Kick-off memo: microprocessor prosthetic knee

Public limb-fitting services will tender for a single-axis prosthetic knee whose resistance is controlled by a microprocessor. It is for above-knee amputees who walk outdoors and take stairs every day. Plan for 1,500 a year. The tender scores purchase price and repair cost, so aim for a works cost of no more than €2,400, and make worn parts replaceable without scrapping the main structure.

**Wearer and loads.** Up to 125 kg, with structural tests to ISO 10328 for that weight. On stairs the bent knee must give way slowly under 125 N m, up to 60 degrees of bend. It must free itself for the swing of every step and be back at stance resistance within 10 ms. If power fails, it must keep its stance resistance. It must bend at least 110 degrees, and the wearer must be able to kneel on it.

**Size.** No more than 260 mm between the bases of its two end pyramids, with the knee's axis no more than 30 mm below the upper base. Within 85 mm wide and 105 mm front to back when straight. No more than 1.4 kg with its battery.

**Fits.** Both ends carry the standard four-sided male pyramid: about 16 mm across, 10 mm high, flanks at 15 degrees, on a spherical seat of 25 mm radius. Receivers are up to 46 mm across and tilt 7 degrees each way. Prosthetists set the resistances with the 4 mm hexagon key that they already use on receivers.

**Power and environment.** 24 hours on one charge, including 5,000 strides. The wearer changes the battery without tools. Protection is IP67: 1 m of fresh water for 30 minutes. Use is from 0 to 40 °C.

How the resistance is made, the materials, the processes and the suppliers are all open.

## Design

**What a step does to the knee**

Two moments size this knee. At toe-off the wearer's 125 × 9.81 = 1,226 N stands on the forefoot. I take its line as 86 mm ahead of the knee and 110 mm ahead of the foot joint. That gives 105 N m pushing the knee straight against its stop, and 135 N m at the bottom of the shank. On stairs, 125 N m bends the knee, and something has to absorb it.

A motor holds that moment only while current flows, so it would need a separate brake for a power failure. A friction brake of 20 mm mean radius and friction 0.15 needs 125 / (0.02 × 0.15) = 42 kN of clamping, shared among its faces, and it grabs where I want it to yield. Oil resists with speed and needs power only at the valve, so I choose a hydraulic damper.

A rotary vane damper would sit on the axis. With a 25 mm chamber radius and 4 mm of wall it fills 29 of the 30 mm allowed under the upper pyramid, and its straight vane edges are hard to seal. A round piston takes bought seals and lies down the shank, so I use a linear damper and a crank.

**A crank that passes centre**

The lower damper pin lies 156.5 mm under the knee axis, and the crank is 19 mm. Straight, it points 18 degrees above horizontal to the rear. The damper is then 163.5 mm long, its lever is 17.3 mm, and toe-off pulls it with 105 / 0.0173 = 6.1 kN. Its shortest length is 156.5 − 19 = 137.5 mm, so the stroke is 26 mm. The collar then stops 0.5 mm above the end block.

This crank passes dead centre at 108 degrees. Starting it 35 degrees up would avoid that within the travel. The stroke would grow to 30.6 mm, which costs about 5 mm of height because the chamber lengthens, and the straight lever would fall to 14.5 mm, raising the toe-off pull to 7.2 kN. The upper pin would rise by 19 × (sin 35° − sin 18°) = 5 mm and push the crank's lug into the spherical seat, so the upper base would have to go up as much, to 28.5 mm above the axis, and its bolt be rearranged. The dead centre stays for now, as an open point. Beyond it, the air charge holds the shank folded, which suits kneeling. The price is braking that fades in deep flexion. It could drop a wearer who is sitting down: that must be tried in a harness before release, and if it does, the crank must start higher, at the cost just given.

The bore is 27 mm and the rod 12 mm. In bending, most oil crosses the piston through a swing valve, which opens on 45 mm² and is held shut on 67 mm². The pressure under the piston is therefore 45 / (45 + 67) = 0.40 of that above, and the damper works on 573 − 0.40 × 459 = about 390 mm². At 15 degrees the lever is 18.7 mm, so 125 N m needs 6.7 kN, or 171 bar. A relief valve at 260 bar limits the force to 10.1 kN. That is 190 N m at 15 degrees, 155 at 60, 118 at 75 and 69 at 90.

**One small valve decides between stance and swing**

The oil that the rod displaces must leave for the reservoir. At 15 degrees and 100 degrees a second that is only 113 mm² × 33 mm/s = 3.7 ml/s, so small valves control the whole knee. A needle with a V notch sets stance. Its short orifice depends little on the oil's warmth. Beside it, a solenoid opens a bypass for swing.

A poppet on a 2.4 mm port would face 17 MPa × 4.5 mm² = 77 N. A spool is balanced: its spring needs 0.4 N when open, and the solenoid gives 1 N. Without current the spring shuts it and the knee stays in stance. A spool leaks, so spool and sleeve are hardened, lapped and graded as a pair.

A bladder takes the rod's 113 × 26 = 2.9 ml, and the air behind it helps the shank forward. A cam in the end block lifts a stem in the rod, which sets the resistance to straightening. Cam and needle both take the 4 mm key, from behind.

Cylinder, valve block and eye cap are turned from 7075. At 260 bar the cylinder's 3.75 mm wall sees 108 MPa, and the floor of its seal groove at most 235. Six M3 screws hold the eye cap. They yield at 6 × 5.03 mm² × 600 MPa = 18.1 kN, or about 310 N m of overextension. The straight stop is a polyurethane ring shut in a steel cup under the piston.

**Knee joint and shank**

The axis sits as high as its parts allow. Under the upper base come a 4.5 mm pocket for the pyramid's foot, a 3.6 mm floor, an 8 mm bolt head, 0.4 mm of air and the axle's 7 mm radius: 23.5 mm. The rotor turns on two bought needle bearings rated at 16 kN each at rest. The relief load pushes the rotor up and body weight pushes it down, which leaves about (10.1 − 1.2) / 2 = 4.5 kN on each. They run directly on a hardened 14 mm axle.

Flexion stops at 125 degrees, where two teeth on the rotor meet ledges in the frame. For 125 N m each carries about 3.1 kN on 32 mm², or 98 MPa. The lower damper bushes bear 90 to 100 MPa at the relief load, depending on how much of their chamfers counts. Their woven lining is good for 140.

The cost aim settles the frame. Titanium would be stronger, but it costs far more to buy and to cut. Die-cast aluminium yields at about 150 MPa, while I estimate 225 beside the pivot pins on stairs. A forging die at, say, €40,000 adds €27 to each of a year's frames and leaves nearly all the milling. So I turn and mill 7075 bar. Both ends use the same hardened stainless pyramid, and one moulded plug closes three holes.

The dome under the frame rises through a gauged tube, 22 mm inside and 33 outside. Toe-off gives a nominal 135 N m / 2,830 mm³ = 48 MPa there, which four foil gauges read easily. A Hall sensor reads a ring magnet on the rotor for the knee's angle.

The battery is only 6 mm thick and stands upright in front of the axis with the board behind it, which keeps the depth down. Carrier, cap and lid are moulded in PC-ABS. The shield is glass-filled nylon, ribbed for kneeling, under a TPU pad. No electronics sit on the rotor, so no lead crosses the knee joint. The solenoid's lead has a slack loop for the damper's travel, and the solenoid, gauge and radio leads have sealed inline plugs.

**Building and repairing it**

The load sensor is bolted to the frame from above, before the damper fills the trough. Damper and rotor, already pinned together, go in from behind and then down, followed by the axle and pivot pins from the side. Then come the electronics housing, pad and wrap cover. For repair, the pivot pins have puller threads, bushes and bearings can be drawn out, and the damper leaves whole. The housing's silicone seams must be renewed whenever it is opened.

**Against the brief**

- Height: met, 235 mm of the 260 allowed between bases, with the axis 23.5 mm below the upper one, where 30 is the limit.
- Envelope: met, about 73 mm wide and 91 mm deep, within 85 and 105.
- Mass: met, 1,235 g against 1,400.
- Bend: met, 125 degrees for the 110 asked, or about 112 with a deep receiver tilted fully back.
- Stairs: the relief valve stays shut under 125 N m up to about 72 degrees, so the capacity is met. The rate of yielding is to be tested. At one speed the needle's resistance falls with the cube of the lever, so 40 N m at 15 degrees becomes 22 at 60. That is at 100 degrees a second, one turn off the stop; 125 N m would bend it there at 100 × √(125 / 22) = 238. Stairs therefore need the needle further in, and how far has to be worked out before release.
- Release for every swing: to be tested.
- Return to stance in 10 ms: to be tested; I estimate 4 to 5.
- Power failure: met, the spring shuts the spool and still presses it with 0.27 N, and the needle needs no current. The spool's leakage lets a loaded, bent knee sink slowly, more so when warm.
- 125 kg and ISO 10328: to be tested. The steel bumper cup is the piece to watch, at an estimated 475 MPa at toe-off. First its fatigue, that of the frame beside the pivot pins, and the eye cap screws' strength must be worked out for the standard's loads, and any piece that falls short made stronger.
- Kneeling: to be tested.
- Pyramids: met, 16.2 mm across and 10 high, with flanks at 15 degrees on a 25 mm seat.
- Key: missed in part. It sets stance and straightening, but the swing's resistance to bending depends on the air charge, which needs a pump. Before release the valve block must gain a throttle in the solenoid's bypass, set by the same key; room for it has to be found, and the model doesn't have it yet.
- Room for a 46 mm receiver at full tilt: missed in part, deep in the bend. Forward, it clears the heel of the battery cap by 0.4 mm, because the heel's back leans with it; an upright one would leave 0.1. The heel's seat in the deck has the same slope, so the cap still stops at 120 degrees. Sideways, one that keeps its full width to 3.6 mm below the pyramid's base would touch plain ears, whose inner faces are 25 mm out: it reaches 23 / cos 7° + 17 × tan 7° = 25.3 mm at the top and, with the ears' edge 20 mm from the axis at full bend, 25.6 mm behind. So the ears' inner edges are bevelled by 7 degrees from the top round to the back, which leaves 0.3 mm. Backward, the same receiver meets the damper's eye cap at about 112 degrees, before the frame's stop: its rim is then 7.3 mm behind the damper's centre line, and the eye cap reaches 7.2. A stop that came earlier would put the rotor's teeth in the upper pin's bore, so before release the stop or the eye must be laid out anew; the model doesn't have that.
- 24 hours: to be tested. I estimate 500 of 710 mAh for 5,000 strides, but walking without a pause empties the battery in about six hours.
- Battery change without tools: met, by a fingertip latch that yields to 7 N and a spring that lifts the battery 8 mm. The knee must be bent, to swing the receiver clear of the open cap.
- IP67 and 0 to 40 °C: to be tested.
- Replaceable worn parts: met, bushes, bearings, seals and bumper come out, while frame and rotor stay in use.
- Cost: not costed, so the limit of €2,400 isn't shown to be kept; parts and labour must be priced before the tender. Bar stock, aluminium, bought bearings and seals, and the shared pyramid and plug serve it.

One more weak spot: body weight alone strains the gauged tube by less than a tenth of what toe-off does, so the zero has to be taken anew in every swing.

design.py (build123d, millimetres) builds the pieces and their assembly, and ends with product, the parts list, where each made piece names the folder of its shop programs. Its other words: bodies: what moves as one, the first standing still; joins: how the copies of a body hold; joints: a tree, each at 0 in the pose drawn; after: joints that move first; holds_by: the pair that keeps a setting, or hand, or load; lifts_off: kept on by its weight, or free to be pulled out; flexible: thin and springy; rattles: tumbles in a closed room; stops: copies that meet at the end of a range; loops: pins that close a linkage; followers: pushed along until they touch; springs: their two ends; cables: drawn only; order: each copy with the way it comes from, and how far; show: about six seconds of the product at work; stands: false if it is held, hung or bolted down; mounted: what a wall, door or bench holds; comes_out: pulls right out; part_of: the larger machine; limbs: a latch, tab or flap that bends as part of its piece; carries: the load of its use; yearly: how many are made in a year; spec: the ratings, loads, sizes and flows of such a product; drives: what moves each axis; tools: tool points with their payload. Part 1 of 4:

FILE: design.py
"""Microprocessor prosthetic knee: one axis, a hydraulic damper, a solenoid valve. The front is -y, the knee axis is x."""

import functools
import math

from build123d import *


# ---- Axes
PYRAMID_H = 10
BUILD_HEIGHT = 235
TOP_BASE_Z = PYRAMID_H + BUILD_HEIGHT
KNEE_Z = 221.5
PIVOT_Z = 65  # lower damper pin
FLEXION = 125
CRANK = 19  # knee axis to upper damper pin
DAMPER_L = 163.5  # pin to pin, knee straight
SPAN = KNEE_Z - PIVOT_Z
CRANK_ANGLE = math.degrees(math.asin((DAMPER_L**2 - SPAN**2 - CRANK**2) / (2 * SPAN * CRANK)))
PIN_Y, PIN_Z = CRANK * math.cos(math.radians(CRANK_ANGLE)), CRANK * math.sin(math.radians(CRANK_ANGLE))
LEAN = math.degrees(math.atan2(PIN_Y, SPAN + PIN_Z))
STROKE = DAMPER_L - SPAN + CRANK

# ---- Frame: a turned body, opened at front and back. Corners are (r, z) or (y, z); a third number rounds them.
FOOT_R, EAR_R = 25, 33
FRAME_Z, EAR_TOP = 48.5, 17
FRAME_TOP = KNEE_Z + EAR_TOP
SKIN = [(FOOT_R, 30), (FOOT_R, 92, 230), (35.2, 154, 180), (EAR_R, 196, 400), (EAR_R, 246)]
INNER_W = 25  # half the room between the ears
ROOM = [(76, 19.5, 20.3), (97, 20.3, 21), (125, 22.5, 24.5), (150, INNER_W, 27.5), (186, INNER_W, 27.5)]  # z, half width, front
ROOM_CORNER, ROOM_FILLET = 17, 6
FORK_Z = 178  # the ears stand free above this
BACK_EDGE = [(40, 70), (26, 73), (19, 75), (14, 79), (10.5, 84), (8.3, 93), (10.5, 101), (14.5, 108.5), (17.3, 118), (19.3, 133), (20.6, 150), (20, 168), (16.3, 190), (15.3, 204), (EAR_TOP, KNEE_Z)]
SEAM = [(-40, 166), (-34.3, 169.7), (-28.6, 174), (-23, 179.8), (-17.8, 188.3), (-14, 198), (-13, 206.5), (-14.4, 213.5), (-17, 219), (-18.6, 227), (-19, 246)]
WINDOW = [(7, 154.5, 26), (16.7, 151.8, 7), (12.2, 121, 200), (8.4, 75.5, 8)]  # x, z
WINDOW_ROUND = 0.8
SPIGOT_R, SPIGOT_TOP = 22.35, 56.7  # the seat for the dome's spigot
SADDLE, SADDLE_Z = (33, 21, 7), 51  # width, depth and corner of what is left standing in that seat, to carry the pivot pins
SADDLE_FILLET, SEAT_FILLET = 2, 0.5
BLOCK_POCKET, BLOCK_POCKET_Y = (22.7, 25, 4.2), -0.4  # likewise of the room for the damper's end block
COLLAR_ROOM = (27, 74.5)  # diameter and floor of the recess that the damper's collar enters at full stroke
# Four bolts of 6.5 kN each draw the spigot's top against the seat's roof and carry the shank's moment; the radial screws only lock the joint.
BOLTS, BOLT_Z, BOLT_L = [(5, -17), (-5, -17), (6.4, 17.3), (-6.4, 17.3)], 69.2, 20
BOLT_SEAT, BOLT_HOLE = (9, 5.5), (8.8, 10)  # counterbore and clearance; tapped and drilled depth
RING_SCREW_Z, RING_SCREW_ANGLES = 54.2, (36, 72, 108, 144, 216, 252, 288, 324)
RING_SCREW_R, RING_SCREW_HOLE, RING_SCREW_SINK, RING_SCREW_TAP = FOOT_R - 0.35, 3.4, 8.4, 9
PLUG_D, PLUG_FLOOR = 14, 22.7
KEY_HOLE_Z, KEY_SLOT = 55.2, (10, 5.2)  # height and width; it reaches the extension cam, and drains the foot
AXLE_D, AXLE_END = 14, 32.4
AXLE_SCREW_X = 28.5  # set screws
STOP_X, STOP_Y, STOP_R = 20, 0.8, (16.2, 23.5)  # a ledge on each ear stops flexion: its inner face, back face and span under the knee axis
FORK_CORNER = 6.5
EAR_BEVEL, BEVEL_TURN = [(11.7, -0.1), (22.3, 1.2), (35, 1.2), (35, -0.1)], 30  # radius about the knee axis, and depth in the ear; a receiver tilted by 7 degrees swings past it. It starts so many degrees ahead of the top
CHEEK_SCREWS = [(-14.8, 230.8), (-9.5, 187.9)]  # y, z
CHEEK_SCREW_X, CHEEK_HOLE = 27, (6, 3.2)

# ---- Wrap cover: its edges as (degrees from the front, z)
COVER_GAP, COVER_T = 0.1, 2
COVER_TOP_EDGE = [(0, 75), (12, 76.5), (19.5, 82), (22, 91), (23.6, 104), (25.2, 117), (26.4, 123), (29.3, 127.2), (33.5, 128.7), (38, 127.2), (42.5, 124.4), (51, 120.7), (62, 119.3), (74, 120.3),
                  (83, 124), (86, 131), (82, 140), (74, 148.6), (65, 155.5), (59, 163), (57, 170.4), (60, 179), (66, 186), (71, 194), (72, 203), (70, 210.4), (63, 217.6), (55.5, 222.3), (49, 225.5),
                  (45.6, 231), (45.8, 236.3), (51, 238.6), (62, 238.8), (76, 238.8), (90, 238.6), (102, 237.2), (113, 232.4), (119.5, 225), (120, 217), (117.3, 204), (119, 190), (125, 168), (127, 150),
                  (127.5, 133), (125.5, 118), (120.5, 108.5), (112.5, 101), (108, 93), (113.5, 83.7), (123, 78.6), (138, 74.7), (158, 73.3), (180, 73)]
COVER_FOOT_EDGE = [(0, 39.5), (12, 41.3), (21, 45), (28, 49.3), (40, 56.8), (53, 64), (68, 69.8), (90, 72.6), (112, 69.8), (127, 64), (140, 56.8), (152, 49.3), (159, 45), (168, 41.3), (180, 39.5)]
COVER_EDGE_ROUND = [(-0.9, 0), (0.3, 0), (1.2, 0.25), (1.85, 0.95), (2.45, 2.1)]  # height over the frame, set-back
COVER_SCREW_X, COVER_RECESS_D, COVER_PAD_D, COVER_HOLE = 33.5, 7, 9, 3.4

# ---- Shield: radius at these angles from the front, row by row
SHIELD_ANGLES = (0, 12, 24, 36, 46, 56, 70, 90)
SHIELD = [(164, 34.4, 34.4, 34.4, 34.4, 34.4, 34.4, 34.4, 34.4), (172, 34.5, 34.5, 34.4, 34.3, 34.2, 34.2, 34.2, 34.2), (180, 35.9, 35.7, 35.1, 34.3, 33.9, 33.8, 33.8, 33.8),
          (188, 39.2, 38.6, 37, 35, 33.8, 33.4, 33.4, 33.4), (196, 43, 42.2, 40, 36.7, 34.3, 33.2, 33.1, 33.1), (204, 45.6, 44.9, 42.8, 39.4, 35.7, 33.1, 32.7, 32.7),
          (212, 47.4, 46.7, 44.6, 40.6, 35.9, 32.7, 32.1, 32.1), (220, 48.5, 47.8, 45.6, 39.4, 33.4, 31.9, 31.8, 31.8), (228, 49, 48.3, 45.6, 37.6, 32.2, 31.7, 31.7, 31.7),
          (236, 48.8, 48.1, 45.2, 37.4, 32.1, 31.7, 31.7, 31.7), (244, 47.6, 46.9, 44.2, 37.2, 32.1, 31.7, 31.7, 31.7)]
SHIELD_T, SEAM_GAP = 1.8, 0.15
SHIELD_RIBS, RIB_T = [*((z, -24.5) for z in range(206, 227, 5)), (235.5, -32)], 1.3  # z, and y of the rear end; they carry a kneeling wearer to the corners of the battery's sleeve
RIB_RELIEF = (24, 0.8)  # width and depth: between the corners they stand clear of the wall before the battery
WING_Y = -26  # behind this the shield is no higher than the frame

# ---- Kneecap pad: a round nose about an upright axis, then three points (x, y) that lead back to the frame
PAD_AXIS_Y = -20
PAD = [(184, 19.6, (20.8, -30.5), (25.5, -25.5), (28.8, -20)), (190, 22, (21.8, -30.7), (25.7, -25.5), (28.8, -20)), (196, 24.7, (23.1, -31), (26.2, -25.5), (28.8, -20)),
       (202, 27, (24.7, -31), (27, -25.5), (28.9, -20)), (208, 28.8, (26.2, -31), (27.6, -25.5), (28.8, -20)), (214, 30.4, (27.5, -31.3), (27.6, -25.5), (28, -20)),
       (220, 31.8, (28.7, -31.6), (26.9, -26.4), (26.6, -20.3)), (226, 32.8, (30, -31.6), (25.8, -27.4), (24.3, -21.6)), (232, 33.2, (30.4, -31.6), (25.2, -27.8), (23.3, -22)),
       (238, 33.1, (29.2, -32.6), (24.6, -28), (23.3, -22)), (244, 32.4, (27, -34), (24, -28.4), (23.3, -22)), (250, 31, (25, -35), (23.6, -28.6), (23.3, -22))]
PAD_NOSE_ANGLES = (0, 19, 38, 54)
PAD_FOOT_EDGE = [(0, -41.4, 188.6), (7.5, -40.6, 190), (14, -38.8, 193.5), (21.2, -34.6, 199.3), (26.4, -26.5, 209), (28.3, -17, 217.3), (29, -8, 224)]
PAD_TOP_EDGE = [(0, -52.6, 243.4), (10.5, -50.9, 243.4), (19.6, -46, 243), (26.4, -39, 241.6), (29.8, -31.8, 238.6), (29, -22, 237.4), (29, -10, 237.4)]
PAD_BACK = [(-70, 180), (-16.8, 180), (-16.8, 217.4, 1.5), (-26, 228, 12), (-26, 250), (-70, 250)]  # y, z
PAD_FOOT_ROUND = [(-9, 0), (-4, 0), (-1.2, 0), (0.3, 0.7), (2, 3), (4, 7)]  # out from the edge, and up
PAD_TOP_ROUND = [(-10, 0), (-5.5, 0), (-2.4, -0.1), (-0.6, -0.9), (0.6, -3), (2.6, -7)]
PAD_SCREW_Z, PAD_RECESS, TAPPING_HOLE = 230.3, 5.2, (1.8, 2.5)  # pilot and clearance
PAD_SIDE_SCREW, PAD_SIDE_ANGLE = (28.3, -37), 55
PAD_MOUTH, PAD_WASHER = (2.9, 1.2), (5, 2.7, 0.5)  # the middle recess's depth, and the round of its mouth
GROOVES = [(222.7, 16), (220.2, 15), (217.7, 13.7), (215.2, 11.6), (212.7, 9.1), (210.2, 6.4), (207.7, 2.8)]  # z, half length
GROOVE_R, GROOVE_TILT = 1, 22  # each lies in a tilted plane, so that its ends rise

# ---- Electronics housing, behind the pad
DRAFT = math.tan(math.radians(0.75))
DECK_Z, FLOOR_Z, WALL = 242, 183.5, 1.7
BACK_Y = -20.5  # rear face of the carrier
DECK_BACK, STEP_Z = -27.2, 234.2  # above the step, housing and cap leave room for a receiver 46 across that is tilted by 7 degrees
CHEEK_IN, CHEEK_OUT, INSERT_HOLE = 20.8, INNER_W - 0.05, 3.97
CHEEK_EDGE = [(DECK_BACK, STEP_Z + 0.2), (-12.6, STEP_Z), (-11.2, 232.4), (-11.2, 229.9), (-14.5, 226), (-14.5, 203), (-17, 195), (-17, 191.6), (-6, 191.3), (-6, FLOOR_Z + 0.5)]
BATTERY, BATTERY_Y, BATTERY_KEYS = (31.5, 6, 37), -34.5, (4, 2)  # its two front corners are cut off unequally, so that it goes in one way only
BATTERY_Z = DECK_Z - 0.2 - BATTERY[2]
CONTACT, CONTACT_X = (10, 5, 3), 3
WELL_FLOOR, WELL_PLAY = BATTERY_Z - 0.3, (0.15, 0.6)  # a side, at its floor and over its mouth
WELL_FRONT, SLEEVE_W, SLEEVE_CORNER = -39.6, 18, 3
SUMP, SUMP_Z = (18, 5.6), WELL_FLOOR - CONTACT[2]  # under the well, for the contacts and the battery's spring
LEAD_WINDOW = (6, 3.4)  # the battery lead's plug passes it
BATTERY_SPRING, BATTERY_SPRING_X = (4.5, 0.3, 12, 5), -5  # outside, wire, free length, coils; it lifts the battery 8 out of its well
BAY, BAY_FLOOR, LID_RIM = [(16, 231.5), (11.8, 198.5), (11.8, 186)], -29.2, 1  # the board's sealed room, open to the back: half width and z of its top, step and foot
BOARD_Y, BOARD_T, BOARD_W, BOARD_LOW, BOARD_TOP = -28, 1, 29, 199, 230.8
BOARD_SCREW, BOARD_HOLE, BOARD_SCREW_Y = (-1, 193.5), 2.4, -24.5  # x, z; one screw holds lid and board
BOARD_SEAL, BOARD_SEAT_Y = (4.2, 2.2, 0.5), BOARD_SCREW_Y - 0.4  # a washer under its head, squeezed by a fifth
BOARD_PADS = [(-13.2, 215.5), (13.2, 215.5)]  # x, z; the lid's pegs hold the board on them
POST_D = 5
SOCKETS = {6: (7.6, 3.3), 3: (-3.6, 3.3), 2: (-9.9, 3.3), 4: (8, 28)}  # ways: x and y on the board
SOCKET_REACH = 3.8
SHIELD_SCREWS = [(17.3, 192.5), (-17.3, 192.5)]  # x, z
LEAD_HOLES, GROMMET = [(-7.8, 189.6), (7.8, 189.6)], (2.1, 5, 6.6, 0.8)  # x, z; bore, neck, flange and its thickness; the inline plugs pass the holes
INLINE_PLUG = (3, 4, 12)  # on the side walls, reached from behind
DAMPER_PLUG_AT, GAUGE_PLUG_AT, RADIO_PLUG_AT = [(side * (INNER_W - 1.56), y, 161) for side, y in ((1, -8), (-1, -8), (-1, -2.5))]
# The angle sensor lies in the left cheek, 2.8 off the magnet's rim, where the field is 85 mT one way and 22 the other; its two gains are set to match.
HALL, HALL_AT = (2.6, 2, 6), (-CHEEK_IN - 1.3, -16.3, KNEE_Z)
HALL_CHANNEL = (1.5, 192.5)  # width and lower end of the way for its lead
RADIO, RADIO_Y, RADIO_Z, GLUE_LINE = (15, 8, 2.5), -6.4, 130, 0.06
RADIO_SEAT = (0.18, 2)  # it bridges the start of the trough's corner: its height over the wall, and its turn

# ---- Battery cap
CAP_W, CAP_FRONT, CAP_CORNER, CAP_Z, CAP_T = 42.6, -45.5, 16.5, DECK_Z + 0.8, 2.2
HINGE_Y, HINGE_Z, HINGE_R, HINGE_PIN = DECK_BACK - 0.7, DECK_Z + 1.8, 1.6, (1.5, 12)
HINGE_X, HINGE_HOLE = 8.5, (1.49, 1.6)  # inner end of each pin; its hole in the lug and in the cap
LUG_X, LUG_W = 12, 4
CAP_OPEN, HEEL, HEEL_W = 120, [(0, 0), (HINGE_R, 0), (HINGE_R - 0.3, 2.3), (-0.6, 2.3), (-0.9, 0)], 8  # the heel meets the deck; its back leans with a tilted receiver
CAP_BOSS = (27, 12.8, 1.2, -37.9)  # width, depth, height, y
LATCH_W, LATCH_Y, LATCH_FLOOR, LATCH_BACK, LATCH_TURN = 10, -42.7, 234, -39.8, 5.3  # a tapered leaf in a trough of the carrier; a fingertip frees it with 7 N, and at its stop it is strained by 1.4%
LEDGE_Z, LATCH_WINDOW = 244.1, (LATCH_Y - 0.2, LATCH_Y + 1.85)  # the barb lies 0.6 over the cap's ledge, its tip under the cap's top; the window's back stops the latch
LATCH = [(LATCH_Y - 0.8, LATCH_FLOOR - 0.5), (LATCH_Y - 0.8, LATCH_FLOOR - 0.1), (LATCH_Y, LATCH_FLOOR - 0.1, 0.6), (LATCH_Y, LEDGE_Z), (LATCH_Y - 0.8, LEDGE_Z), (LATCH_Y - 0.8, LEDGE_Z + 0.25), (LATCH_Y + 0.1, LEDGE_Z + 1.7),
         (LATCH_Y + 0.7, LEDGE_Z + 1.7), (LATCH_Y + 1.6, LATCH_FLOOR - 0.1, 0.6), (LATCH_Y + 2.3, LATCH_FLOOR - 0.1), (LATCH_Y + 2.3, LATCH_FLOOR - 0.5)]
CAP_SPRING_X, SPRING_LEG, SPRING_HOLE = 18.2, (1.05, 1.1), (1, 4)  # the legs' offsets; diameter and depth of the deck's hole for one
SPRING_SEAT = (CAP_SPRING_X - SPRING_LEG[0], HINGE_Y - SPRING_LEG[1] - 0.35, DECK_Z)
GASKET, GASKET_SUNK = (BATTERY[0] + 3.9, BATTERY[1] + 3.1, (3.5, 1.5), 2), 0.55  # width, depth, front and rear corners, thickness; the shut cap squeezes it by a third

# ---- Pyramids: the standard four-sided male pyramid of modular prostheses, 16 across with flanks at 15 degrees
PYRAMID_AF, PYRAMID_FLANK, PYRAMID_ROOT = 16.2, 15, 2.5
# Its square foot is keyed and bonded in a pocket, and a bolt from within draws it home with 24 kN: the joint stays shut up to 60 N m, and toe-off puts 48 on it.
KEY_AF, KEY_CORNER, KEY_DEPTH, KEY_PLAY, KEY_EDGE = 18.5, 4, 4.5, 0.04, 0.5
DRAW_BOLT, DRAW_HOLE = (8, 12), (10.3, 12.2)  # tapped and drilled depth
DRAW_FLOOR, DRAW_SEAT = 3.6, (13.4, 8.4)  # under the pocket; the bore for the bolt's head, and its clearance hole
KEY_R, SHOULDER_R = 11.5, 8.5
PYRAMID = [(0, -KEY_DEPTH), (KEY_R, -KEY_DEPTH), (KEY_R, -1.3), (SHOULDER_R, 0, 0.5), (SHOULDER_R, 1.5), (10.3, PYRAMID_H, 2.2), (0, PYRAMID_H)]
SEAT_R, SEAT_H = 25, TOP_BASE_Z - KNEE_Z  # the pyramid's standard spherical seat, and the pyramid's base over its centre

# ---- Rotor, about the knee axis
ROTOR_W, ROTOR_DECK, ROTOR_FRONT, ROTOR_LOW, LUG_R = 19.5, 16.5, 19.2, 15, 10
HUB_R, HUB_END = 12, 24.4
NEEDLE_OD, NEEDLE_L, NEEDLE_SEAT, NEEDLE_FLOOR, AXLE_SEAL_L = 20, 12, 19.96, 8.6, 3  # each bears 16 kN at rest; a step loads it with 6 kN at most
AXLE_CLEAR = AXLE_D + 0.4
WASHER_D, WASHER_X, WASHER_T = 22, 23.7, 1.2
SLOT_W, SLOT_FRONT, SLOT_TOP, SLOT_CORNER, NECK_Y = 16.2, 8.2, 15.9, 3.1, 15.4
ROTOR_PLUG_Z = -10.8  # a plug shuts the bore that the pyramid's bolt goes in by
PIN_D, PIN_L, PIN_PLAY, PIN_SCREW_X = 10, 36, 0.02, 14  # f7, for the eye's bushes
MAGNET_OD, MAGNET_T = 27, 4
TOOTH = [(STOP_Y, -10), (STOP_Y, -24.5, 1), (8.5, -24.5), (8.5, -10)]  # one on each cheek, between pin and deck, as it stands at full flexion; 125 N m presses the two on their ledges at 100 MPa
AXLE_FLAT, AXLE_FLAT_W, AXLE_HOLE = 0.5, 4.4, (6.5, 8)
AXLE = [(0, -AXLE_END), (6.2, -AXLE_END), (AXLE_D / 2 - 0.005, 1.2 - AXLE_END), (AXLE_D / 2 - 0.005, AXLE_END - 1.2), (6.2, AXLE_END), (0, AXLE_END)]
UPPER_PIN = [(0, -PIN_L / 2), (4.5, -PIN_L / 2), ((PIN_D - PIN_PLAY) / 2, 1.2 - PIN_L / 2), ((PIN_D - PIN_PLAY) / 2, PIN_L / 2 - 1.2), (4.5, PIN_L / 2), (0, PIN_L / 2)]
WASHER = [(AXLE_D / 2 + 0.1, 0), (WASHER_D / 2 - 0.25, 0), (WASHER_D / 2 + 0.04, 0.3), (WASHER_D / 2 + 0.04, WASHER_T), (AXLE_D / 2 + 0.1, WASHER_T)]

# ---- Lower pivot pins and their plugs; z is outward from the middle
# Each is a stepped ground pin, bonded in a seat that is reamed in line, and held by a set screw on a flat; a thread in its end takes a puller.
STUB_D, STUB_END, STUB_FILLET, STUB_BODY = 10, 5.5, 0.4, 12
STUB_R, STUB_BODY_R, STUB_SHOULDER = (STUB_D - PIN_PLAY) / 2, (STUB_BODY - PIN_PLAY) / 2, BLOCK_POCKET[0] / 2
PIVOT = [(0, STUB_END), (STUB_R - 0.4, STUB_END), (STUB_R, STUB_END + 0.5), (STUB_R, STUB_SHOULDER, STUB_FILLET), (STUB_BODY_R - 0.3, STUB_SHOULDER), (STUB_BODY_R, STUB_SHOULDER + 0.3),
         (STUB_BODY_R, PLUG_FLOOR - 0.3), (STUB_BODY_R - 0.3, PLUG_FLOOR), (0, PLUG_FLOOR)]
STUB_SCREW_X, PULLER_HOLE = 17.5, (5.5, 7)  # tapped and drilled depth
PLUG_BEAD = (PLUG_D / 2 + 0.2, PLUG_FLOOR + 0.7)  # grips the seat
PLUG = [(0, PLUG_FLOOR), (PLUG_D / 2 - 0.4, PLUG_FLOOR), PLUG_BEAD, (PLUG_D / 2 - 0.05, PLUG_FLOOR + 1.2), (PLUG_D / 2 - 0.08, FOOT_R + 0.2, 0.8), (0, FOOT_R + 0.2)]

# ---- Dome and load ring: the dome rises in one piece through a gauged tube to its spigot, and the ring shuts the tube in
# The 135 N m of toe-off stresses the tube's fillets to 105 MPa. Under the gauges it strains by about 900 millionths for that, and by 60 for 1250 N.
RING_Z, RING_TOP, RING_BORE, RING_LIP_Z = 32, FRAME_Z - 0.1, 23.25, 46
LOAD_RING = [(RING_BORE, RING_Z + 0.6), (RING_BORE + 0.4, RING_Z), (FOOT_R - 0.3, RING_Z), (FOOT_R, RING_Z + 0.3), (FOOT_R, RING_TOP - 0.3), (FOOT_R - 0.3, RING_TOP), (SPIGOT_R, RING_TOP),
             (SPIGOT_R, RING_LIP_Z), (RING_BORE, RING_LIP_Z)]
TUBE, TUBE_Z, TUBE_FILLET, TUBE_FLOOR = (11, 16.5), (35.3, 44.5), 3, 28  # inner and outer radius; from, to
GAUGE, GAUGE_ANGLE, GAUGE_Z = (3, 3, 0.3), 6.5, sum(TUBE_Z) / 2  # on the tube, at the front and at the back: one lies along it and one across, a half bridge each
GAUGE_HOLE, GAUGE_HOLE_D = (-7, -6.5), 2  # their leads pass the tube's left side, where it is least strained, and then this place of the lid
LID_R, LID_TOP = 12, KEY_HOLE_Z - KEY_SLOT[0] / 2  # a lid shuts the tube, and water runs off it through the key hole
SENSOR_LID = [(0, FRAME_Z), (LID_R - 0.45, FRAME_Z), (LID_R - 0.05, FRAME_Z + 0.4), (LID_R - 0.05, LID_TOP), (0, LID_TOP)]
DOME_TOP, DOME_SEAL_Z, DOME_LAND, DOME_GROOVE = RING_Z - 0.4, 33.5, RING_BORE - 0.2, RING_BORE - 1.2
DRAW_Z = PYRAMID_H + KEY_DEPTH + DRAW_FLOOR
DOME = [(DRAW_SEAT[1] / 2, PYRAMID_H), (FOOT_R, PYRAMID_H), (FOOT_R, DOME_TOP), (DOME_LAND, DOME_TOP), (DOME_LAND, DOME_SEAL_Z - 1), (DOME_GROOVE, DOME_SEAL_Z - 1), (DOME_GROOVE, DOME_SEAL_Z + 1),
        (DOME_LAND, DOME_SEAL_Z + 1), (DOME_LAND, RING_LIP_Z), (SPIGOT_R - 0.03, RING_LIP_Z), (SPIGOT_R - 0.03, SPIGOT_TOP - SEAT_FILLET), (SPIGOT_R - SEAT_FILLET, SPIGOT_TOP),
        (LID_R, SPIGOT_TOP), (LID_R, FRAME_Z), (TUBE[0], FRAME_Z), (TUBE[0], TUBE_FLOOR, TUBE_FILLET), (DRAW_SEAT[0] / 2, TUBE_FLOOR), (DRAW_SEAT[0] / 2, DRAW_Z), (DRAW_SEAT[1] / 2, DRAW_Z)]
MOAT = [(FOOT_R, TUBE_Z[0]), (TUBE[1], TUBE_Z[0], TUBE_FILLET), (TUBE[1], TUBE_Z[1], TUBE_FILLET), (FOOT_R, TUBE_Z[1])]

ROD_R, BORE_R, BODY_R, BARREL_R = 6, 13.5, 18.25, 17.25
END_BLOCK, END_TOP, END_LOW, END_ARC, END_EDGE = (21, 19), 7.5, -13, 18, 0.8
# The bushes at both ends of the damper are lined with woven PTFE, good for 140 MPa under a reversing load; toe-off presses the lower ones at 55 and the relief valve at 90.
STUB_BUSH, STUB_SEAT = (STUB_D, 12, 6), 5.25  # an O-ring on each one's proud end seals it against the frame
CAM_Z, CAM_D, CAM_NECK, CAM_THROW, CAM_SEAL = -6, 8, (5, 4.4), 0.4, -5.8
CLIP, CLIP_Z = (6, 12, 0.7), -END_BLOCK[1] / 2 - 0.05  # groove, outside, thickness; head and clip hold the cam endwise
CAM_R, CAM_TIP, CAM_END, CAM_HEAD = CAM_D / 2 - 0.03, -11.5, 10.6, 5
CAM = [(0, CAM_TIP), (3.6, CAM_TIP), (CAM_R, CAM_TIP + 0.4), (CAM_R, CLIP_Z - 0.75), (CLIP[0] / 2, CLIP_Z - 0.75), (CLIP[0] / 2, CLIP_Z), (CAM_R, CLIP_Z),
       (CAM_R, CAM_SEAL - 0.7), (3.25, CAM_SEAL - 0.7), (3.25, CAM_SEAL + 0.7), (CAM_R, CAM_SEAL + 0.7), (CAM_R, -CLIP_Z), (CAM_HEAD, -CLIP_Z), (CAM_HEAD, CAM_END - 0.3), (CAM_HEAD - 0.3, CAM_END), (0, CAM_END)]
CAM_TICK = (1, 0.3, 3.8)  # the index on its head lies over the crest: width, depth, and radius of its inner end
ADJUSTER_KEY = (4, 3.2)  # both oil adjusters take a 4 mm hexagon key
CHAMBER_Z, CEILING_Z = 50, 101.5
ROD_FOOT, ROD_SHOULDER, ROD_TOP, ROD_STUD = -1, CHAMBER_Z + 0.5, 74.7, 4
FOOT_THREAD, ROD_RELIEF = (9, 0.75), (3.95, 2, 0.5)  # radius, width and corners of its relief; the 6.1 kN of toe-off pulls it at 170 MPa
NUT_PITCH, NUT_H, NUT_THREAD_Z = 1, 4, 69.6  # the shims lie on the plain land under the thread
ROD_BORE, ROD_MOUTH, THROAT_D, THROAT = 4.1, 5, 2.4, (47.9, 55)  # a 60 degree mouth leads the stem's seal in
STEM_Z, STEM_SEAL, STEM_TOP = CAM_Z - CAM_THROW + CAM_NECK[0] / 2, 2.5, THROAT[0] + 0.1
STEM = [(0, STEM_Z), (1.7, STEM_Z), (2, STEM_Z + 0.3), (2, STEM_SEAL - 0.7), (1.25, STEM_SEAL - 0.7), (1.25, STEM_SEAL + 0.7), (2, STEM_SEAL + 0.7), (2, STEM_TOP - 8), (1.5, STEM_TOP - 6), (1.5, STEM_TOP - 1.3),
        (0.7, STEM_TOP), (0, STEM_TOP)]
SIDE_HOLE_Z, SIDE_HOLE_D = CHAMBER_Z - 3.6, 2.5  # the bushing covers it over the last 15 degrees
ROD_FLAT = ROD_R - 0.2  # lets a little oil by the covered hole, so that the knee comes right home
BALL_D, BALL_Z, BALL_PIN_Z, BALL_PIN_HOLE = 3, THROAT[1] + 0.6, THROAT[1] + 3.8, 1.55
ROD = [(0, ROD_FOOT), (3.9, ROD_FOOT), (FOOT_THREAD[0] / 2, ROD_FOOT + 0.6), (FOOT_THREAD[0] / 2, END_TOP - ROD_RELIEF[1]), (ROD_RELIEF[0], END_TOP - ROD_RELIEF[1], ROD_RELIEF[2]), (ROD_RELIEF[0], END_TOP, ROD_RELIEF[2]),
       (ROD_R - 0.25, END_TOP), (ROD_R - 0.015, END_TOP + 0.5), (ROD_R - 0.015, ROD_SHOULDER - 0.3), (ROD_R - 0.3, ROD_SHOULDER), (ROD_STUD, ROD_SHOULDER, 0.6), (ROD_STUD, ROD_TOP - 0.4), (3.6, ROD_TOP), (0, ROD_TOP)]
STACK_R = ROD_STUD + 0.03
# The extension stop: a hard polyurethane ring, shut in between the cup's hub and lip and standing 0.5 proud of them; toe-off presses it at 26 MPa.
CUP_GROOVE, CUP_Z, CUP_R = (7.3, 11.4), ROD_SHOULDER, 12.4
CUP_FLOOR, CUP_FILLET = CHAMBER_Z + 2, 1  # the groove's floor and its round corners
BUMPER = [(CUP_GROOVE[0] + 0.03, CUP_FLOOR, CUP_FILLET), (CUP_GROOVE[0] + 0.03, CUP_Z), (CUP_GROOVE[0] + 0.4, CHAMBER_Z), (CUP_GROOVE[1] - 0.4, CHAMBER_Z), (CUP_GROOVE[1] - 0.03, CUP_Z),
          (CUP_GROOVE[1] - 0.03, CUP_FLOOR, CUP_FILLET)]
GUIDE_Z, PISTON_Z, SHIM_Z, PISTON_TOP = 54.5, 64.5, 69, 74.3
BUMPER_CUP = [(STACK_R + 0.6, CUP_Z), (CUP_R, CUP_Z), (CUP_R, GUIDE_Z - 0.8), (8.5, GUIDE_Z), (STACK_R, GUIDE_Z), (STACK_R, CUP_Z + 0.6)]
# Air is shut in between the guide's two lands. The oil holds the swing valve shut on that 67 mm2 and opens it on the 45 mm2 of the piston's pockets,
# so the damper works on 390 mm2, and the air charge sets the swing's resistance. The two seals are squeezed by 17%, and by 10% at the worst of cord and play;
# both grooves stay inside the plain bores at full lift.
GUIDE_SEALS, GUIDE_PLAY, GUIDE_GROOVE = [(6.33, GUIDE_Z + 2.2), (7.83, GUIDE_Z + 7.7)], 0.02, (1.22, 2)  # land radius and z; depth and width
AIR_GROOVE = (5.1, GUIDE_Z + 3.9, GUIDE_Z + 6)  # radius, from, to
SMALL_LAND, LARGE_LAND = [[(r - sunk, z + way * GUIDE_GROOVE[1] / 2) for sunk, way in ((0, -1), (GUIDE_GROOVE[0], -1), (GUIDE_GROOVE[0], 1), (0, 1))] for r, z in GUIDE_SEALS]
GUIDE = [(STACK_R, GUIDE_Z), (GUIDE_SEALS[0][0], GUIDE_Z), *SMALL_LAND, (GUIDE_SEALS[0][0], AIR_GROOVE[1]), AIR_GROOVE[:2], AIR_GROOVE[::2], (GUIDE_SEALS[1][0], AIR_GROOVE[2]), *LARGE_LAND,
         (GUIDE_SEALS[1][0], PISTON_Z), (STACK_R, PISTON_Z)]
VALVE_LIFT, VALVE_STEP, VALVE_BORES = 0.5, GUIDE_Z + 4.9, [r + GUIDE_PLAY for r, _ in GUIDE_SEALS]
SWING_VALVE = [(VALVE_BORES[0], GUIDE_Z + VALVE_LIFT), (8.2, GUIDE_Z + VALVE_LIFT), (12, PISTON_Z - 1.3), (12, PISTON_Z), (VALVE_BORES[1] + 0.27, PISTON_Z), (VALVE_BORES[1], PISTON_Z - 0.55), (VALVE_BORES[1], VALVE_STEP),
               (VALVE_BORES[0] + 0.3, VALVE_STEP), (VALVE_BORES[0], VALVE_STEP - 0.6)]
PISTON_R, RING_GROOVE, BAND_GROOVE = BORE_R - 0.15, (11.7, PISTON_Z + 5.8, PISTON_Z + 8.5), (11.95, PISTON_Z + 1.8, PISTON_Z + 4.4)  # for the seal and the guide band: radius, from, to
BAND = (2.5, 1.55)
PISTON = [(STACK_R, PISTON_Z), (13, PISTON_Z), (PISTON_R, PISTON_Z + 0.8), (PISTON_R, BAND_GROOVE[1]), BAND_GROOVE[:2], BAND_GROOVE[::2], (PISTON_R, BAND_GROOVE[2]), (PISTON_R, RING_GROOVE[1]), RING_GROOVE[:2], RING_GROOVE[::2],
          (PISTON_R, RING_GROOVE[2]), (PISTON_R, PISTON_TOP - 0.4), (PISTON_R - 0.4, PISTON_TOP), (10.6, PISTON_TOP), (10.6, SHIM_Z), (STACK_R, SHIM_Z)]
BEND_PORTS, RETURN_PORTS, PORT_SLOT = (9.55, 2), (6.7, 2), (2.5, 1)  # radius and diameter; width and depth
PORT_POCKET = (9.75, 3.7, 2.6)  # under each bending port: radius, length between centres, width
SHIM, SHIMS, SHIM_WASHER = (16.6, 8.1, 0.1), 3, (11, 8.1, 1)  # the stack cushions the end of the swing at about 25 bar
GLAND_Z, BARREL_Z, BLOCK_Z, CAP_FACE = 37.5, 44.5, 89, 128.5
GLAND_THREAD, BARREL_THREAD, BARREL_THREAD_Z = (22, 1), (32, 1), BLOCK_Z + 6
BARREL_SEAL_Z, ROD_SEAL, ROD_BUSH = BLOCK_Z + 2.4, (17, 3.5), (12, 14, 8)
CYLINDER = [(8.8, GLAND_Z), (10.3, GLAND_Z), (11, GLAND_Z + 0.7), (11, BARREL_Z - 2), (10.3, BARREL_Z - 2), (10.3, BARREL_Z), (BARREL_R, BARREL_Z, 0.8), (BARREL_R, BLOCK_Z - 4), (BODY_R, BLOCK_Z - 1.5), (BODY_R, BLOCK_Z),
            (16.2, BLOCK_Z), (16.2, BARREL_SEAL_Z - 1), (15.1, BARREL_SEAL_Z - 1), (15.1, BARREL_SEAL_Z + 1), (16.2, BARREL_SEAL_Z + 1), (16.2, BARREL_THREAD_Z - 1.7), (15.3, BARREL_THREAD_Z - 1.7),
            (15.3, BARREL_THREAD_Z), (16, BARREL_THREAD_Z), (16, CEILING_Z - 0.9), (15.3, CEILING_Z - 0.2), (BORE_R + 0.5, CEILING_Z - 0.2), (BORE_R, CEILING_Z - 1.6), (BORE_R, CHAMBER_Z, 0.8),
            (7.3, CHAMBER_Z), (7, CHAMBER_Z - 0.5), (7, GLAND_Z + 4), (ROD_SEAL[0] / 2, GLAND_Z + 4), (ROD_SEAL[0] / 2, GLAND_Z + 0.6)]
BLEED_Z, BLEED_R, BLEED_D, BLEED_TAP = CHAMBER_Z - 2.3, 11.9, 1, (3.55, 4.3)  # the screw presses a ball on the drill's cone
BLEED_BALL, BLEED_SCREW_L = 2, 2.5
COLLAR_Z, COLLAR_TOP, COLLAR_LIP = 34, 42.5, (7.2, 0.7)  # radius and height of the lip that the wiper snaps in behind
WIPER, WIPER_Z = (16, 1.6), COLLAR_Z + COLLAR_LIP[1]  # its groove; at full stroke it still wipes the ground rod
COLLAR = [(COLLAR_LIP[0], COLLAR_Z), (9.4, COLLAR_Z), (12.6, GLAND_Z), (12.6, COLLAR_TOP - 0.3), (12.3, COLLAR_TOP), (11, COLLAR_TOP), (11, GLAND_Z + 1.6), (11.1, GLAND_Z + 1.6), (11.1, GLAND_Z), (ROD_R + 0.15, GLAND_Z),
          (ROD_R + 0.15, WIPER_Z + WIPER[1]), (WIPER[0] / 2, WIPER_Z + WIPER[1]), (WIPER[0] / 2, WIPER_Z), (COLLAR_LIP[0], WIPER_Z)]

# ---- Valve block: needle and spool lie across it, from behind
VALVE_Z, BOSS_Y, BOSS_W = CEILING_Z + 7.5, 21.5, 17
TANK_R, TANK_Z = 12.3, CEILING_Z + 14
BLOCK_RELIEF, BLOCK_RAMP = (16.1, 1.6, 1), (30, 0.6)  # the thread's relief at the root of the skirt: radius, width and corner; angle and blend of the ramp into it
BLOCK_THREAD_TOP = CEILING_Z - BLOCK_RELIEF[1] - (BLOCK_RELIEF[0] - BARREL_THREAD[0] / 2) / math.tan(math.radians(BLOCK_RAMP[0]))
BLOCK = [(0, CEILING_Z), (BLOCK_RELIEF[0], CEILING_Z, BLOCK_RELIEF[2]), (BLOCK_RELIEF[0], CEILING_Z - BLOCK_RELIEF[1], BLOCK_RAMP[1]), (16, BLOCK_THREAD_TOP), (16, BARREL_THREAD_Z - 1), (16.25, BARREL_THREAD_Z - 1.3),
         (16.25, BLOCK_Z + 0.9), (16.6, BLOCK_Z), (BODY_R, BLOCK_Z), (BODY_R, CAP_FACE), (TANK_R + 0.4, CAP_FACE), (TANK_R, CAP_FACE - 0.8), (TANK_R, TANK_Z), (0, TANK_Z)]
BOSS = [(BODY_R - 1, VALVE_Z - 9.4), (27.6, VALVE_Z - 7.8), (27.6, VALVE_Z + 7.8), (BODY_R - 1, VALVE_Z + 9.4)]  # turned as a flange, then milled
NEEDLE_X, SPOOL_X, LEAD_X = -7, 6.5, 14.5
NEEDLE_BORES = [(8, 13.4), (7.25, 12.2), (6.5, 7.65), (6.3, 7.15), (4, 4.5), (2, -0.3)]  # diameter, y of the floor
NEEDLE_MOUTH = 7.2  # a 60 degree cone leads the needle's seal into its land
SPOOL_BORES = [(11, 9), (9, -12), (8.8, -12.6)]
NEEDLE_PITCH, NEEDLE_END, NEEDLE_SEAL = 0.75, 20.25, 9.6
# The needle's ground tip runs in the throat, and a V notch in it makes a short orifice at the throat's edge, so that the oil's warmth matters little; its flat shoulder is the stop.
# At 100 degrees a second, and bent by 15, the knee resists with about 40 N m one turn off the stop, 100 at two thirds and 6 at two.
NEEDLE_TIP, NEEDLE_TIP_R, NEEDLE_LAND, NEEDLE_FACE = 2.4, 0.99, 3.23, NEEDLE_BORES[3][1] + NEEDLE_PITCH
NOTCH_DEPTH, NOTCH_SLOPE = 0.6, 10  # at the tip; degrees
NEEDLE = [(0, NEEDLE_TIP), (0.8, NEEDLE_TIP), (NEEDLE_TIP_R, NEEDLE_TIP + 0.2), (NEEDLE_TIP_R, NEEDLE_FACE), (2.9, NEEDLE_FACE), (NEEDLE_LAND, NEEDLE_FACE + 0.55), (NEEDLE_LAND, NEEDLE_SEAL - 0.7), (2.5, NEEDLE_SEAL - 0.7),
          (2.5, NEEDLE_SEAL + 0.7), (NEEDLE_LAND, NEEDLE_SEAL + 0.7), (NEEDLE_LAND, 14.6), (4, 15.4), (4, NEEDLE_END - 0.5), (3.5, NEEDLE_END), (0, NEEDLE_END)]
RELIEF, RELIEF_AT, RELIEF_SEAT, RELIEF_PORT = (5, 11.5), (-8.1, -5), (4.98, 4.8), 2.5  # from the main chamber to the reservoir; its seat as reamed and as drilled
SLEEVE_PORTS, SLEEVE_PORT_D, SLEEVE_END, SPOOL_LIFT = (-7, -2), 2, 4, 1
SLEEVE_R, VENT_R = SPOOL_BORES[1][0] / 2 + 0.015, 0.75  # the vent is wide enough for cold oil to let the spool shut in 10 ms
VENT_PORT_D, VENT_PORT_Y = 1, 5.6  # across the spool's stem, between collar and plunger: it opens the vent to the reservoir
SLEEVE = [(2, SPOOL_BORES[1][1]), (4.1, SPOOL_BORES[1][1]), (SLEEVE_R, SPOOL_BORES[1][1] + 0.8), *((r, y + dy) for y in SLEEVE_PORTS for r, dy in ((SLEEVE_R, -1.2), (3.7, -1.2), (3.7, 1.2), (SLEEVE_R, 1.2))), (SLEEVE_R, SLEEVE_END), (2, SLEEVE_END)]
# Spool and sleeve are lapped and graded as a pair; the play keeps the spool free in the pressed sleeve when cold. Shut, it overlaps the outlets by 0.5.
SPOOL_R, SPOOL_NECK = 1.995, (1.3, SLEEVE_PORTS[0] - 1.4, SLEEVE_PORTS[1] - 1.5)  # radius, from, to
SPOOL = [(VENT_R, -11.6), (1.7, -11.6), (SPOOL_R, -11.3), (SPOOL_R, SPOOL_NECK[1]), SPOOL_NECK[:2], SPOOL_NECK[::2], (SPOOL_R, SPOOL_NECK[2]), (SPOOL_R, SLEEVE_END), (3, SLEEVE_END), (3, SLEEVE_END + 0.8),
         (1.25, SLEEVE_END + 0.8), (1.25, 9.2), (1.05, 9.5), (VENT_R, 9.5)]
PLUNGER, SOLENOID_SEAL = (4.2, 6.5, 16), 11.2  # diameter, from, to
SPOOL_SPRING = (5.4, 0.3, 6.2, 4)  # outside, wire, free length, coils: 0.27 N shut, 0.4 N open
UP_PORTS = [(NEEDLE_X, 0.9, 1.5), (SPOOL_X, SLEEVE_PORTS[0], 2.4)]  # from the main chamber: x, y, diameter
DOWN_PORTS = [(NEEDLE_X, 5.8, 2), (SPOOL_X, SLEEVE_PORTS[1], 2.4), (SPOOL_X, 6.5, 1.6)]  # to the reservoir
REED_X, REED_SCREW_Y, REED_PORT, REED_W, REED_T, REED_Z = -1.3, 8.5, (-8, 3), 6, 0.3, CEILING_Z + 1.5  # opens at 0.8 bar, bears 260 shut
BEZEL, BEZEL_SCREWS = (33, 15.4, 4), [(-1.5, 5.2), (-1.5, -5.2)]
BEZEL_EDGE, BEZEL_KEY_D, BEZEL_CHANNEL, BEZEL_BORE = 1, 5.5, 2.6, (2.2, 4, 2)
LEAD_D, BEZEL_TAP, REED_TAP, CAP_TAP = 3, (4.8, 5.6), (4.6, 5.4), (6.4, 7.3)  # tapped and drilled depths
BEZEL_PANEL = (0.4, 6, 11, 3)  # depth, radius round the key hole, end and half height of its tongue
CAP_SCREW_R, CAP_SCREW_Z, CAP_SCREW_L, CAP_SCREW_HOLE = 15.3, CAP_FACE + 4.5, 10, (6.4, 3.4)  # the six yield at 310 N m of overextension
PRY_NOTCH, PRY_ANGLES = (8, 20.5, 2), (30, 150, 210, 330)  # in the cap's lower rim: cutter, radius of its centre, height
EYE_R, EYE_W, EYE_FOOT, EYE_BUSH = 9.5, 15.4, DAMPER_L - 14, (PIN_D, 12, 8)  # two bushes, which stand a little proud: bore, outside, length
AIR_Z, AIR_VALVE = CAP_FACE + 3.5, (9.3, 16.3)
AIR_ROOM, ROOF_Z, NECK_R, NECK_FILLET = (8.5, CAP_FACE + 6.3, 3), CAP_FACE + 12, 6, 4  # radius, ceiling and its fillet; toe-off stresses roof and neck to 105 MPa
CAP_LOW, BEAD_Z, RIM_Z = CAP_FACE - 2.2, CAP_FACE - 1.5, CAP_FACE + 7

EYE_CAP = [(0, AIR_ROOM[1]), AIR_ROOM, (AIR_ROOM[0], CAP_LOW, 1.5), (10.9, CAP_LOW), (11.2, CAP_LOW + 0.3), (11.2, BEAD_Z - 0.1), (10.7, BEAD_Z - 0.1), (10.7, CAP_FACE), (BODY_R, CAP_FACE), (BODY_R, RIM_Z),
           (NECK_R, ROOF_Z, NECK_FILLET), (NECK_R, EYE_FOOT + 0.5, 6), (12, DAMPER_L - 5.5), (12, DAMPER_L + EYE_R + 0.5), (0, DAMPER_L + EYE_R + 0.5)]
BLADDER_R, BLADDER_Z, BLADDER_T = TANK_R - 0.2, TANK_Z + 0.8, 0.8  # it holds 3.6 ml under the cap's spigot; the rod displaces 2.95
BLADDER = [(0, BLADDER_Z), (BLADDER_R, BLADDER_Z, 3), (BLADDER_R, CAP_LOW), (TANK_R + 0.3, BEAD_Z), (TANK_R + 0.3, CAP_FACE - 0.4), (TANK_R - 0.1, CAP_FACE - 0.1), (10.7, CAP_FACE - 0.1), (10.7, BEAD_Z),
           (BLADDER_R - BLADDER_T, BEAD_Z), (BLADDER_R - BLADDER_T, BLADDER_Z + BLADDER_T, 3 - BLADDER_T), (0, BLADDER_Z + BLADDER_T)]
AIR_PLUG = [(2, 9, 0.8), (2, 4), (3.8, 0, 3), (1.6, -4.5), (1.6, -8, 1)]  # right half, about the port

# ---------------------------------------------------------------- helpers
def outline(corners, plane=Plane.XZ):
    """A sketch through these corners; a third number rounds its corner."""
    spots, ends = [Vector(*c[:2]) for c in corners], []
    with BuildSketch() as sketch:
        with BuildLine():
            for k, (corner, p) in enumerate(zip(corners, spots)):
                a, b = (spots[k - 1] - p).normalized(), (spots[(k + 1) % len(spots)] - p).normalized()
                half = math.radians(a.get_angle(b)) / 2
                run = corner[2] / math.tan(half) if len(corner) > 2 else 0
                ends.append((p + a * run, p + b * run))
                if run:
                    ThreePointArc(ends[-1][0], p + (a + b).normalized() * corner[2] * (1 / math.sin(half) - 1), ends[-1][1])
            for (_, start), (end, _) in zip(ends, ends[1:] + ends[:1]):
                if (end - start).length > 1e-6:
                    Line(start, end)
        make_face()
    return plane * sketch.sketch


def both_sides(half):
    """An outline from its right half, top first."""
    return [*half, *((-c[0], *c[1:]) for c in half[::-1])]


def radial(angle, r, z):
    """A place at that angle from the front, with its z pointing outward."""
    return Pos(0, 0, z) * Rot(0, 0, angle) * Pos(0, -r, 0) * Rot(90, 0, 0)


def sideways(side, x, y, z):
    """A place on the side +1 or -1, with its z pointing outward."""
    return Pos(side * x, y, z) * Rot(0, side * 90, 0)


UP, DOWN = (Align.CENTER, Align.CENTER, Align.MIN), (Align.CENTER, Align.CENTER, Align.MAX)


@functools.cache
def skin_section(out=0.0, low=SKIN[0][1], high=SKIN[-1][1]):
    """Half the frame's turned outline, moved out by so much."""
    rows = [(FOOT_R + out, low), *((r + out, z, bend) for r, z, bend in SKIN[1:-1]), (EAR_R + out, high)]
    return outline([(0, low), *rows, (0, high)])


@functools.cache
def skin_r(z):
    """The frame's radius at that height."""
    return max(v.X for v in (skin_section() & Edge.make_line((0, 0, z), (50, 0, z))).vertices())


def cover_edge(half, way):
    """A rounded edge of the wrap cover's right half; the cover lies above it (way = 1) or below."""
    unit = math.radians(30)  # mm a degree, as unrolled
    ring = [(-half[1][0], half[1][1]), *half, (360 - half[-2][0], half[-2][1])]
    line = Edge.make_spline([(a * unit, z) for a, z in ring])
    count = round(line.length / 2.5)
    spots = [(line @ (k / count), line % (k / count)) for k in range(count + 1)]
    wires = []
    for height, back in COVER_EDGE_ROUND:
        points = [radial((p.X - way * back * t.Y) / unit, skin_r(round(p.Y, 1)) + height, p.Y + way * back * t.X).position for p, t in spots]
        wires.append(Wire([Edge.make_spline(points, parameters=list(range(count + 1)))]))
    return Shell.make_loft(wires).face()


def part_at(solid, knife, inside):
    """What is left of the solid round that point, once the face has cut it."""
    return min(solid.split(knife, Keep.ALL), key=lambda s: s.distance_to(inside))


def nose_wire(half, z):
    """A closed section from the points of its right half, front first."""
    points = [Vector(x, y, z) for x, y in [*((-x, y) for x, y in half[:0:-1]), *half]]
    return Wire([Edge.make_spline(points, parameters=list(range(len(points)))), Edge.make_line(points[-1], points[0])])


def shield_points(row, inward):
    """A row of the shield as points, so far inside its outer face."""
    spots = [Vector(r * math.sin(math.radians(a)), -r * math.cos(math.radians(a))) for a, r in zip(SHIELD_ANGLES, row[1:])]
    ahead = [Vector(1, 0), *(b - a for a, b in zip(spots, spots[2:])), Vector(0, 1)]
    return [(p.X - inward * t.Y / t.length, p.Y + inward * t.X / t.length) for p, t in zip(spots, ahead)]


@functools.cache
def shield_body(inward=0.0):
    """The solid that the shield's outer face bounds, or one so far inside it."""
    return Solid.make_loft([nose_wire(shield_points(row, inward), row[0]) for row in SHIELD])


@functools.cache
def pad_body():
    sections = []
    for z, r, *tail in PAD:
        nose = [(r * math.sin(math.radians(a)), PAD_AXIS_Y - r * math.cos(math.radians(a))) for a in PAD_NOSE_ANGLES]
        sections.append(nose_wire([*nose, *tail, (tail[-1][0] / 2 + 16, -14.5), (32, -8)], z))
    return Solid.make_loft(sections)


def pad_nose(z):
    """The radius of the pad's nose at that height."""
    (z0, r0, *_), (z1, r1, *_) = next(pair for pair in zip(PAD, PAD[1:]) if pair[1][0] >= z)
    return r0 + (r1 - r0) * (z - z0) / (z1 - z0)


def seam_sketch(shift=0.0):
    """All that lies ahead of the seam between frame and shield, seen from the side."""
    with BuildSketch() as sketch:
        with BuildLine():
            seam = Spline([(y - shift, z + shift * (z < 190)) for y, z in SEAM])
            Polyline(seam @ 1, ((seam @ 1).X, 260), (-70, 260), (-70, (seam @ 0).Y), seam @ 0)
        make_face()
    return Plane.YZ * sketch.sketch


def back_sketch():
    """All that lies behind the frame's back edge and above its ears, seen from the side."""
    with BuildSketch() as sketch:
        with BuildLine():
            Spline(BACK_EDGE, tangents=[(-1, 0.2), (0, 1)])
            RadiusArc(BACK_EDGE[-1], (0, FRAME_TOP), -EAR_TOP)
            Polyline((0, FRAME_TOP), (-40, FRAME_TOP), (-40, 260), (BACK_EDGE[0][0], 260), BACK_EDGE[0])
        make_face()
    return Plane.YZ * sketch.sketch


@functools.cache
def frame_room():
    """The trough that the damper lies in, open to the back."""
    with BuildPart() as room:
        loft([outline([(-w, 45), (-w, -front, ROOM_CORNER), (w, -front, ROOM_CORNER), (w, 45)], Plane.XY.offset(z)).face() for z, w, front in ROOM], ruled=True)
        fillet(room.edges().group_by(Axis.Z)[0].filter_by(lambda e: e.center().Y < 44), ROOM_FILLET)
    return room.part


# ---------------------------------------------------------------- frame and covers
def frame_section():
    """The frame as turned."""
    with BuildSketch(Plane.XZ) as sketch:
        add(Plane.XZ.to_local_coords(skin_section(0, FRAME_Z, FRAME_TOP)))
        Polygon((0, FRAME_Z), (SPIGOT_R + 0.5, FRAME_Z), (SPIGOT_R, FRAME_Z + 0.5), (SPIGOT_R, SADDLE_Z), (0, SADDLE_Z), align=None, mode=Mode.SUBTRACT)
        Polygon((FOOT_R - 0.3, FRAME_Z), (FOOT_R, FRAME_Z), (FOOT_R, FRAME_Z + 0.3), align=None, mode=Mode.SUBTRACT)
    return sketch.sketch


def fork_sketch():
    return outline([(-INNER_W, 260), (-INNER_W, FORK_Z, FORK_CORNER), (INNER_W, FORK_Z, FORK_CORNER), (INNER_W, 260)])


def stop_sketch():
    """The two ledges that stop flexion, from behind, blended into the ears."""
    high = INNER_W - STOP_X
    run = math.sqrt(FORK_CORNER**2 - (FORK_CORNER - high) ** 2)
    top, low = (KNEE_Z - r for r in STOP_R)
    with BuildSketch() as ledges:
        with BuildLine():
            RadiusArc((INNER_W, top + run), (STOP_X, top), FORK_CORNER)
            Line((STOP_X, top), (STOP_X, low))
            RadiusArc((STOP_X, low), (INNER_W, low - run), FORK_CORNER)
            Line((INNER_W, low - run), (INNER_W, top + run))
        make_face()
        mirror(about=Plane.YZ)
    return Plane.XZ * ledges.sketch


def ear_bevels():
    """What is taken off the ears' inner edges, from the top round to the back."""
    place = sideways(1, INNER_W, 0, KNEE_Z)
    with BuildPart() as bevels:
        revolve(place * Rot(0, 0, BEVEL_TURN) * outline(EAR_BEVEL), Axis.Z.located(place), 180)
        mirror(about=Plane.YZ)
    return bevels.part


def window_sketch():
    return Pos(0, -12, 0) * outline(both_sides(WINDOW))


def seat_sketch():
    """The seat for the dome's spigot, round the saddle."""
    with BuildSketch(Plane.XY.offset(SADDLE_Z)) as seat:
        Circle(SPIGOT_R)
        RectangleRounded(*SADDLE, mode=Mode.SUBTRACT)
    return seat.sketch


def block_pocket_sketch():
    with BuildSketch() as pocket:
        with Locations((0, BLOCK_POCKET_Y)):
            RectangleRounded(*BLOCK_POCKET)
    return pocket.sketch


def key_slot_sketch():
    with BuildSketch(Plane.XZ.offset(-FOOT_R)) as slot:
        with Locations((0, KEY_HOLE_Z)):
            SlotOverall(*KEY_SLOT, rotation=90)
    return slot.sketch


def bolt_places(z):
    return [Pos(x, y, z) for x, y in BOLTS]


def make_frame():
    with BuildPart() as frame:
        revolve(frame_section(), Axis.Z)
        extrude(window_sketch(), 30, dir=(0, -1, 0), mode=Mode.SUBTRACT)
        fillet([e for e in frame.edges(Select.NEW) if e.bounding_box().max.Y < -FOOT_R + 3], WINDOW_ROUND)
        add(frame_room(), mode=Mode.SUBTRACT)
        extrude(fork_sketch(), 50, both=True, mode=Mode.SUBTRACT)
        extrude(Pos(0, STOP_Y, 0) * stop_sketch(), 18, dir=(0, -1, 0))
        extrude(back_sketch(), 40, both=True, mode=Mode.SUBTRACT)
        extrude(seam_sketch(), 40, both=True, mode=Mode.SUBTRACT)
        add(ear_bevels(), mode=Mode.SUBTRACT)
        with BuildPart(mode=Mode.SUBTRACT) as seat:
            extrude(seat_sketch(), SPIGOT_TOP - SADDLE_Z)
            fillet(seat.faces().sort_by(Axis.Z)[-1].inner_wires()[0].edges(), SADDLE_FILLET)
            fillet(seat.faces().sort_by(Axis.Z)[-1].outer_wire().edges(), SEAT_FILLET)
        extrude(Pos(0, 0, SADDLE_Z) * block_pocket_sketch(), ROOM[0][0] + 2 - SADDLE_Z, mode=Mode.SUBTRACT)
        with Locations((0, 0, COLLAR_ROOM[1])):
            Cylinder(COLLAR_ROOM[0] / 2, 10, align=UP, mode=Mode.SUBTRACT)
        with Locations(bolt_places(BOLT_Z)):
            Cylinder(BOLT_SEAT[0] / 2, ROOM[2][0] - BOLT_Z, align=UP, mode=Mode.SUBTRACT)
            Cylinder(BOLT_SEAT[1] / 2, BOLT_Z - SPIGOT_TOP, align=DOWN, mode=Mode.SUBTRACT)
        with Locations(Pos(0, 0, KNEE_Z) * Rot(0, 90, 0)):
            Cylinder(AXLE_D / 2, 80, mode=Mode.SUBTRACT)
        with Locations([sideways(side, PLUG_FLOOR, 0, PIVOT_Z) for side in (1, -1)]):  # seats of the plug and the pivot pin
            Cylinder(PLUG_D / 2, 5, align=UP, mode=Mode.SUBTRACT)
            Cylinder(STUB_BODY / 2, PLUG_FLOOR, align=DOWN, mode=Mode.SUBTRACT)
        with Locations([from_behind(side * STUB_SCREW_X, 0, PIVOT_Z) for side in (1, -1)]):  # M4 for the pivot pins' set screws
            Cylinder(2, FOOT_R, align=UP, mode=Mode.SUBTRACT)
        with Locations([(side * AXLE_SCREW_X, 0, KNEE_Z) for side in (1, -1)]):  # M4 for the axle's set screws
            Cylinder(2, EAR_TOP + 1, align=UP, mode=Mode.SUBTRACT)
        with Locations([sideways(side, CHEEK_SCREW_X, y, z) for side in (1, -1) for y, z in CHEEK_SCREWS]):
            Cylinder(CHEEK_HOLE[0] / 2, 8, align=UP, mode=Mode.SUBTRACT)
            Cylinder(CHEEK_HOLE[1] / 2, 8, align=DOWN, mode=Mode.SUBTRACT)
        with Locations([radial(a, RING_SCREW_R, RING_SCREW_Z) for a in RING_SCREW_ANGLES]):
            Cylinder(RING_SCREW_HOLE / 2, 4, align=DOWN, mode=Mode.SUBTRACT)
            with Locations((0, 0, 0.84)):
                Cone(RING_SCREW_HOLE / 2, RING_SCREW_SINK / 2, (RING_SCREW_SINK - RING_SCREW_HOLE) / 2, align=DOWN, mode=Mode.SUBTRACT)
        extrude(key_slot_sketch(), FOOT_R - BLOCK_POCKET[1] / 2 + 1, mode=Mode.SUBTRACT)
    return frame.part
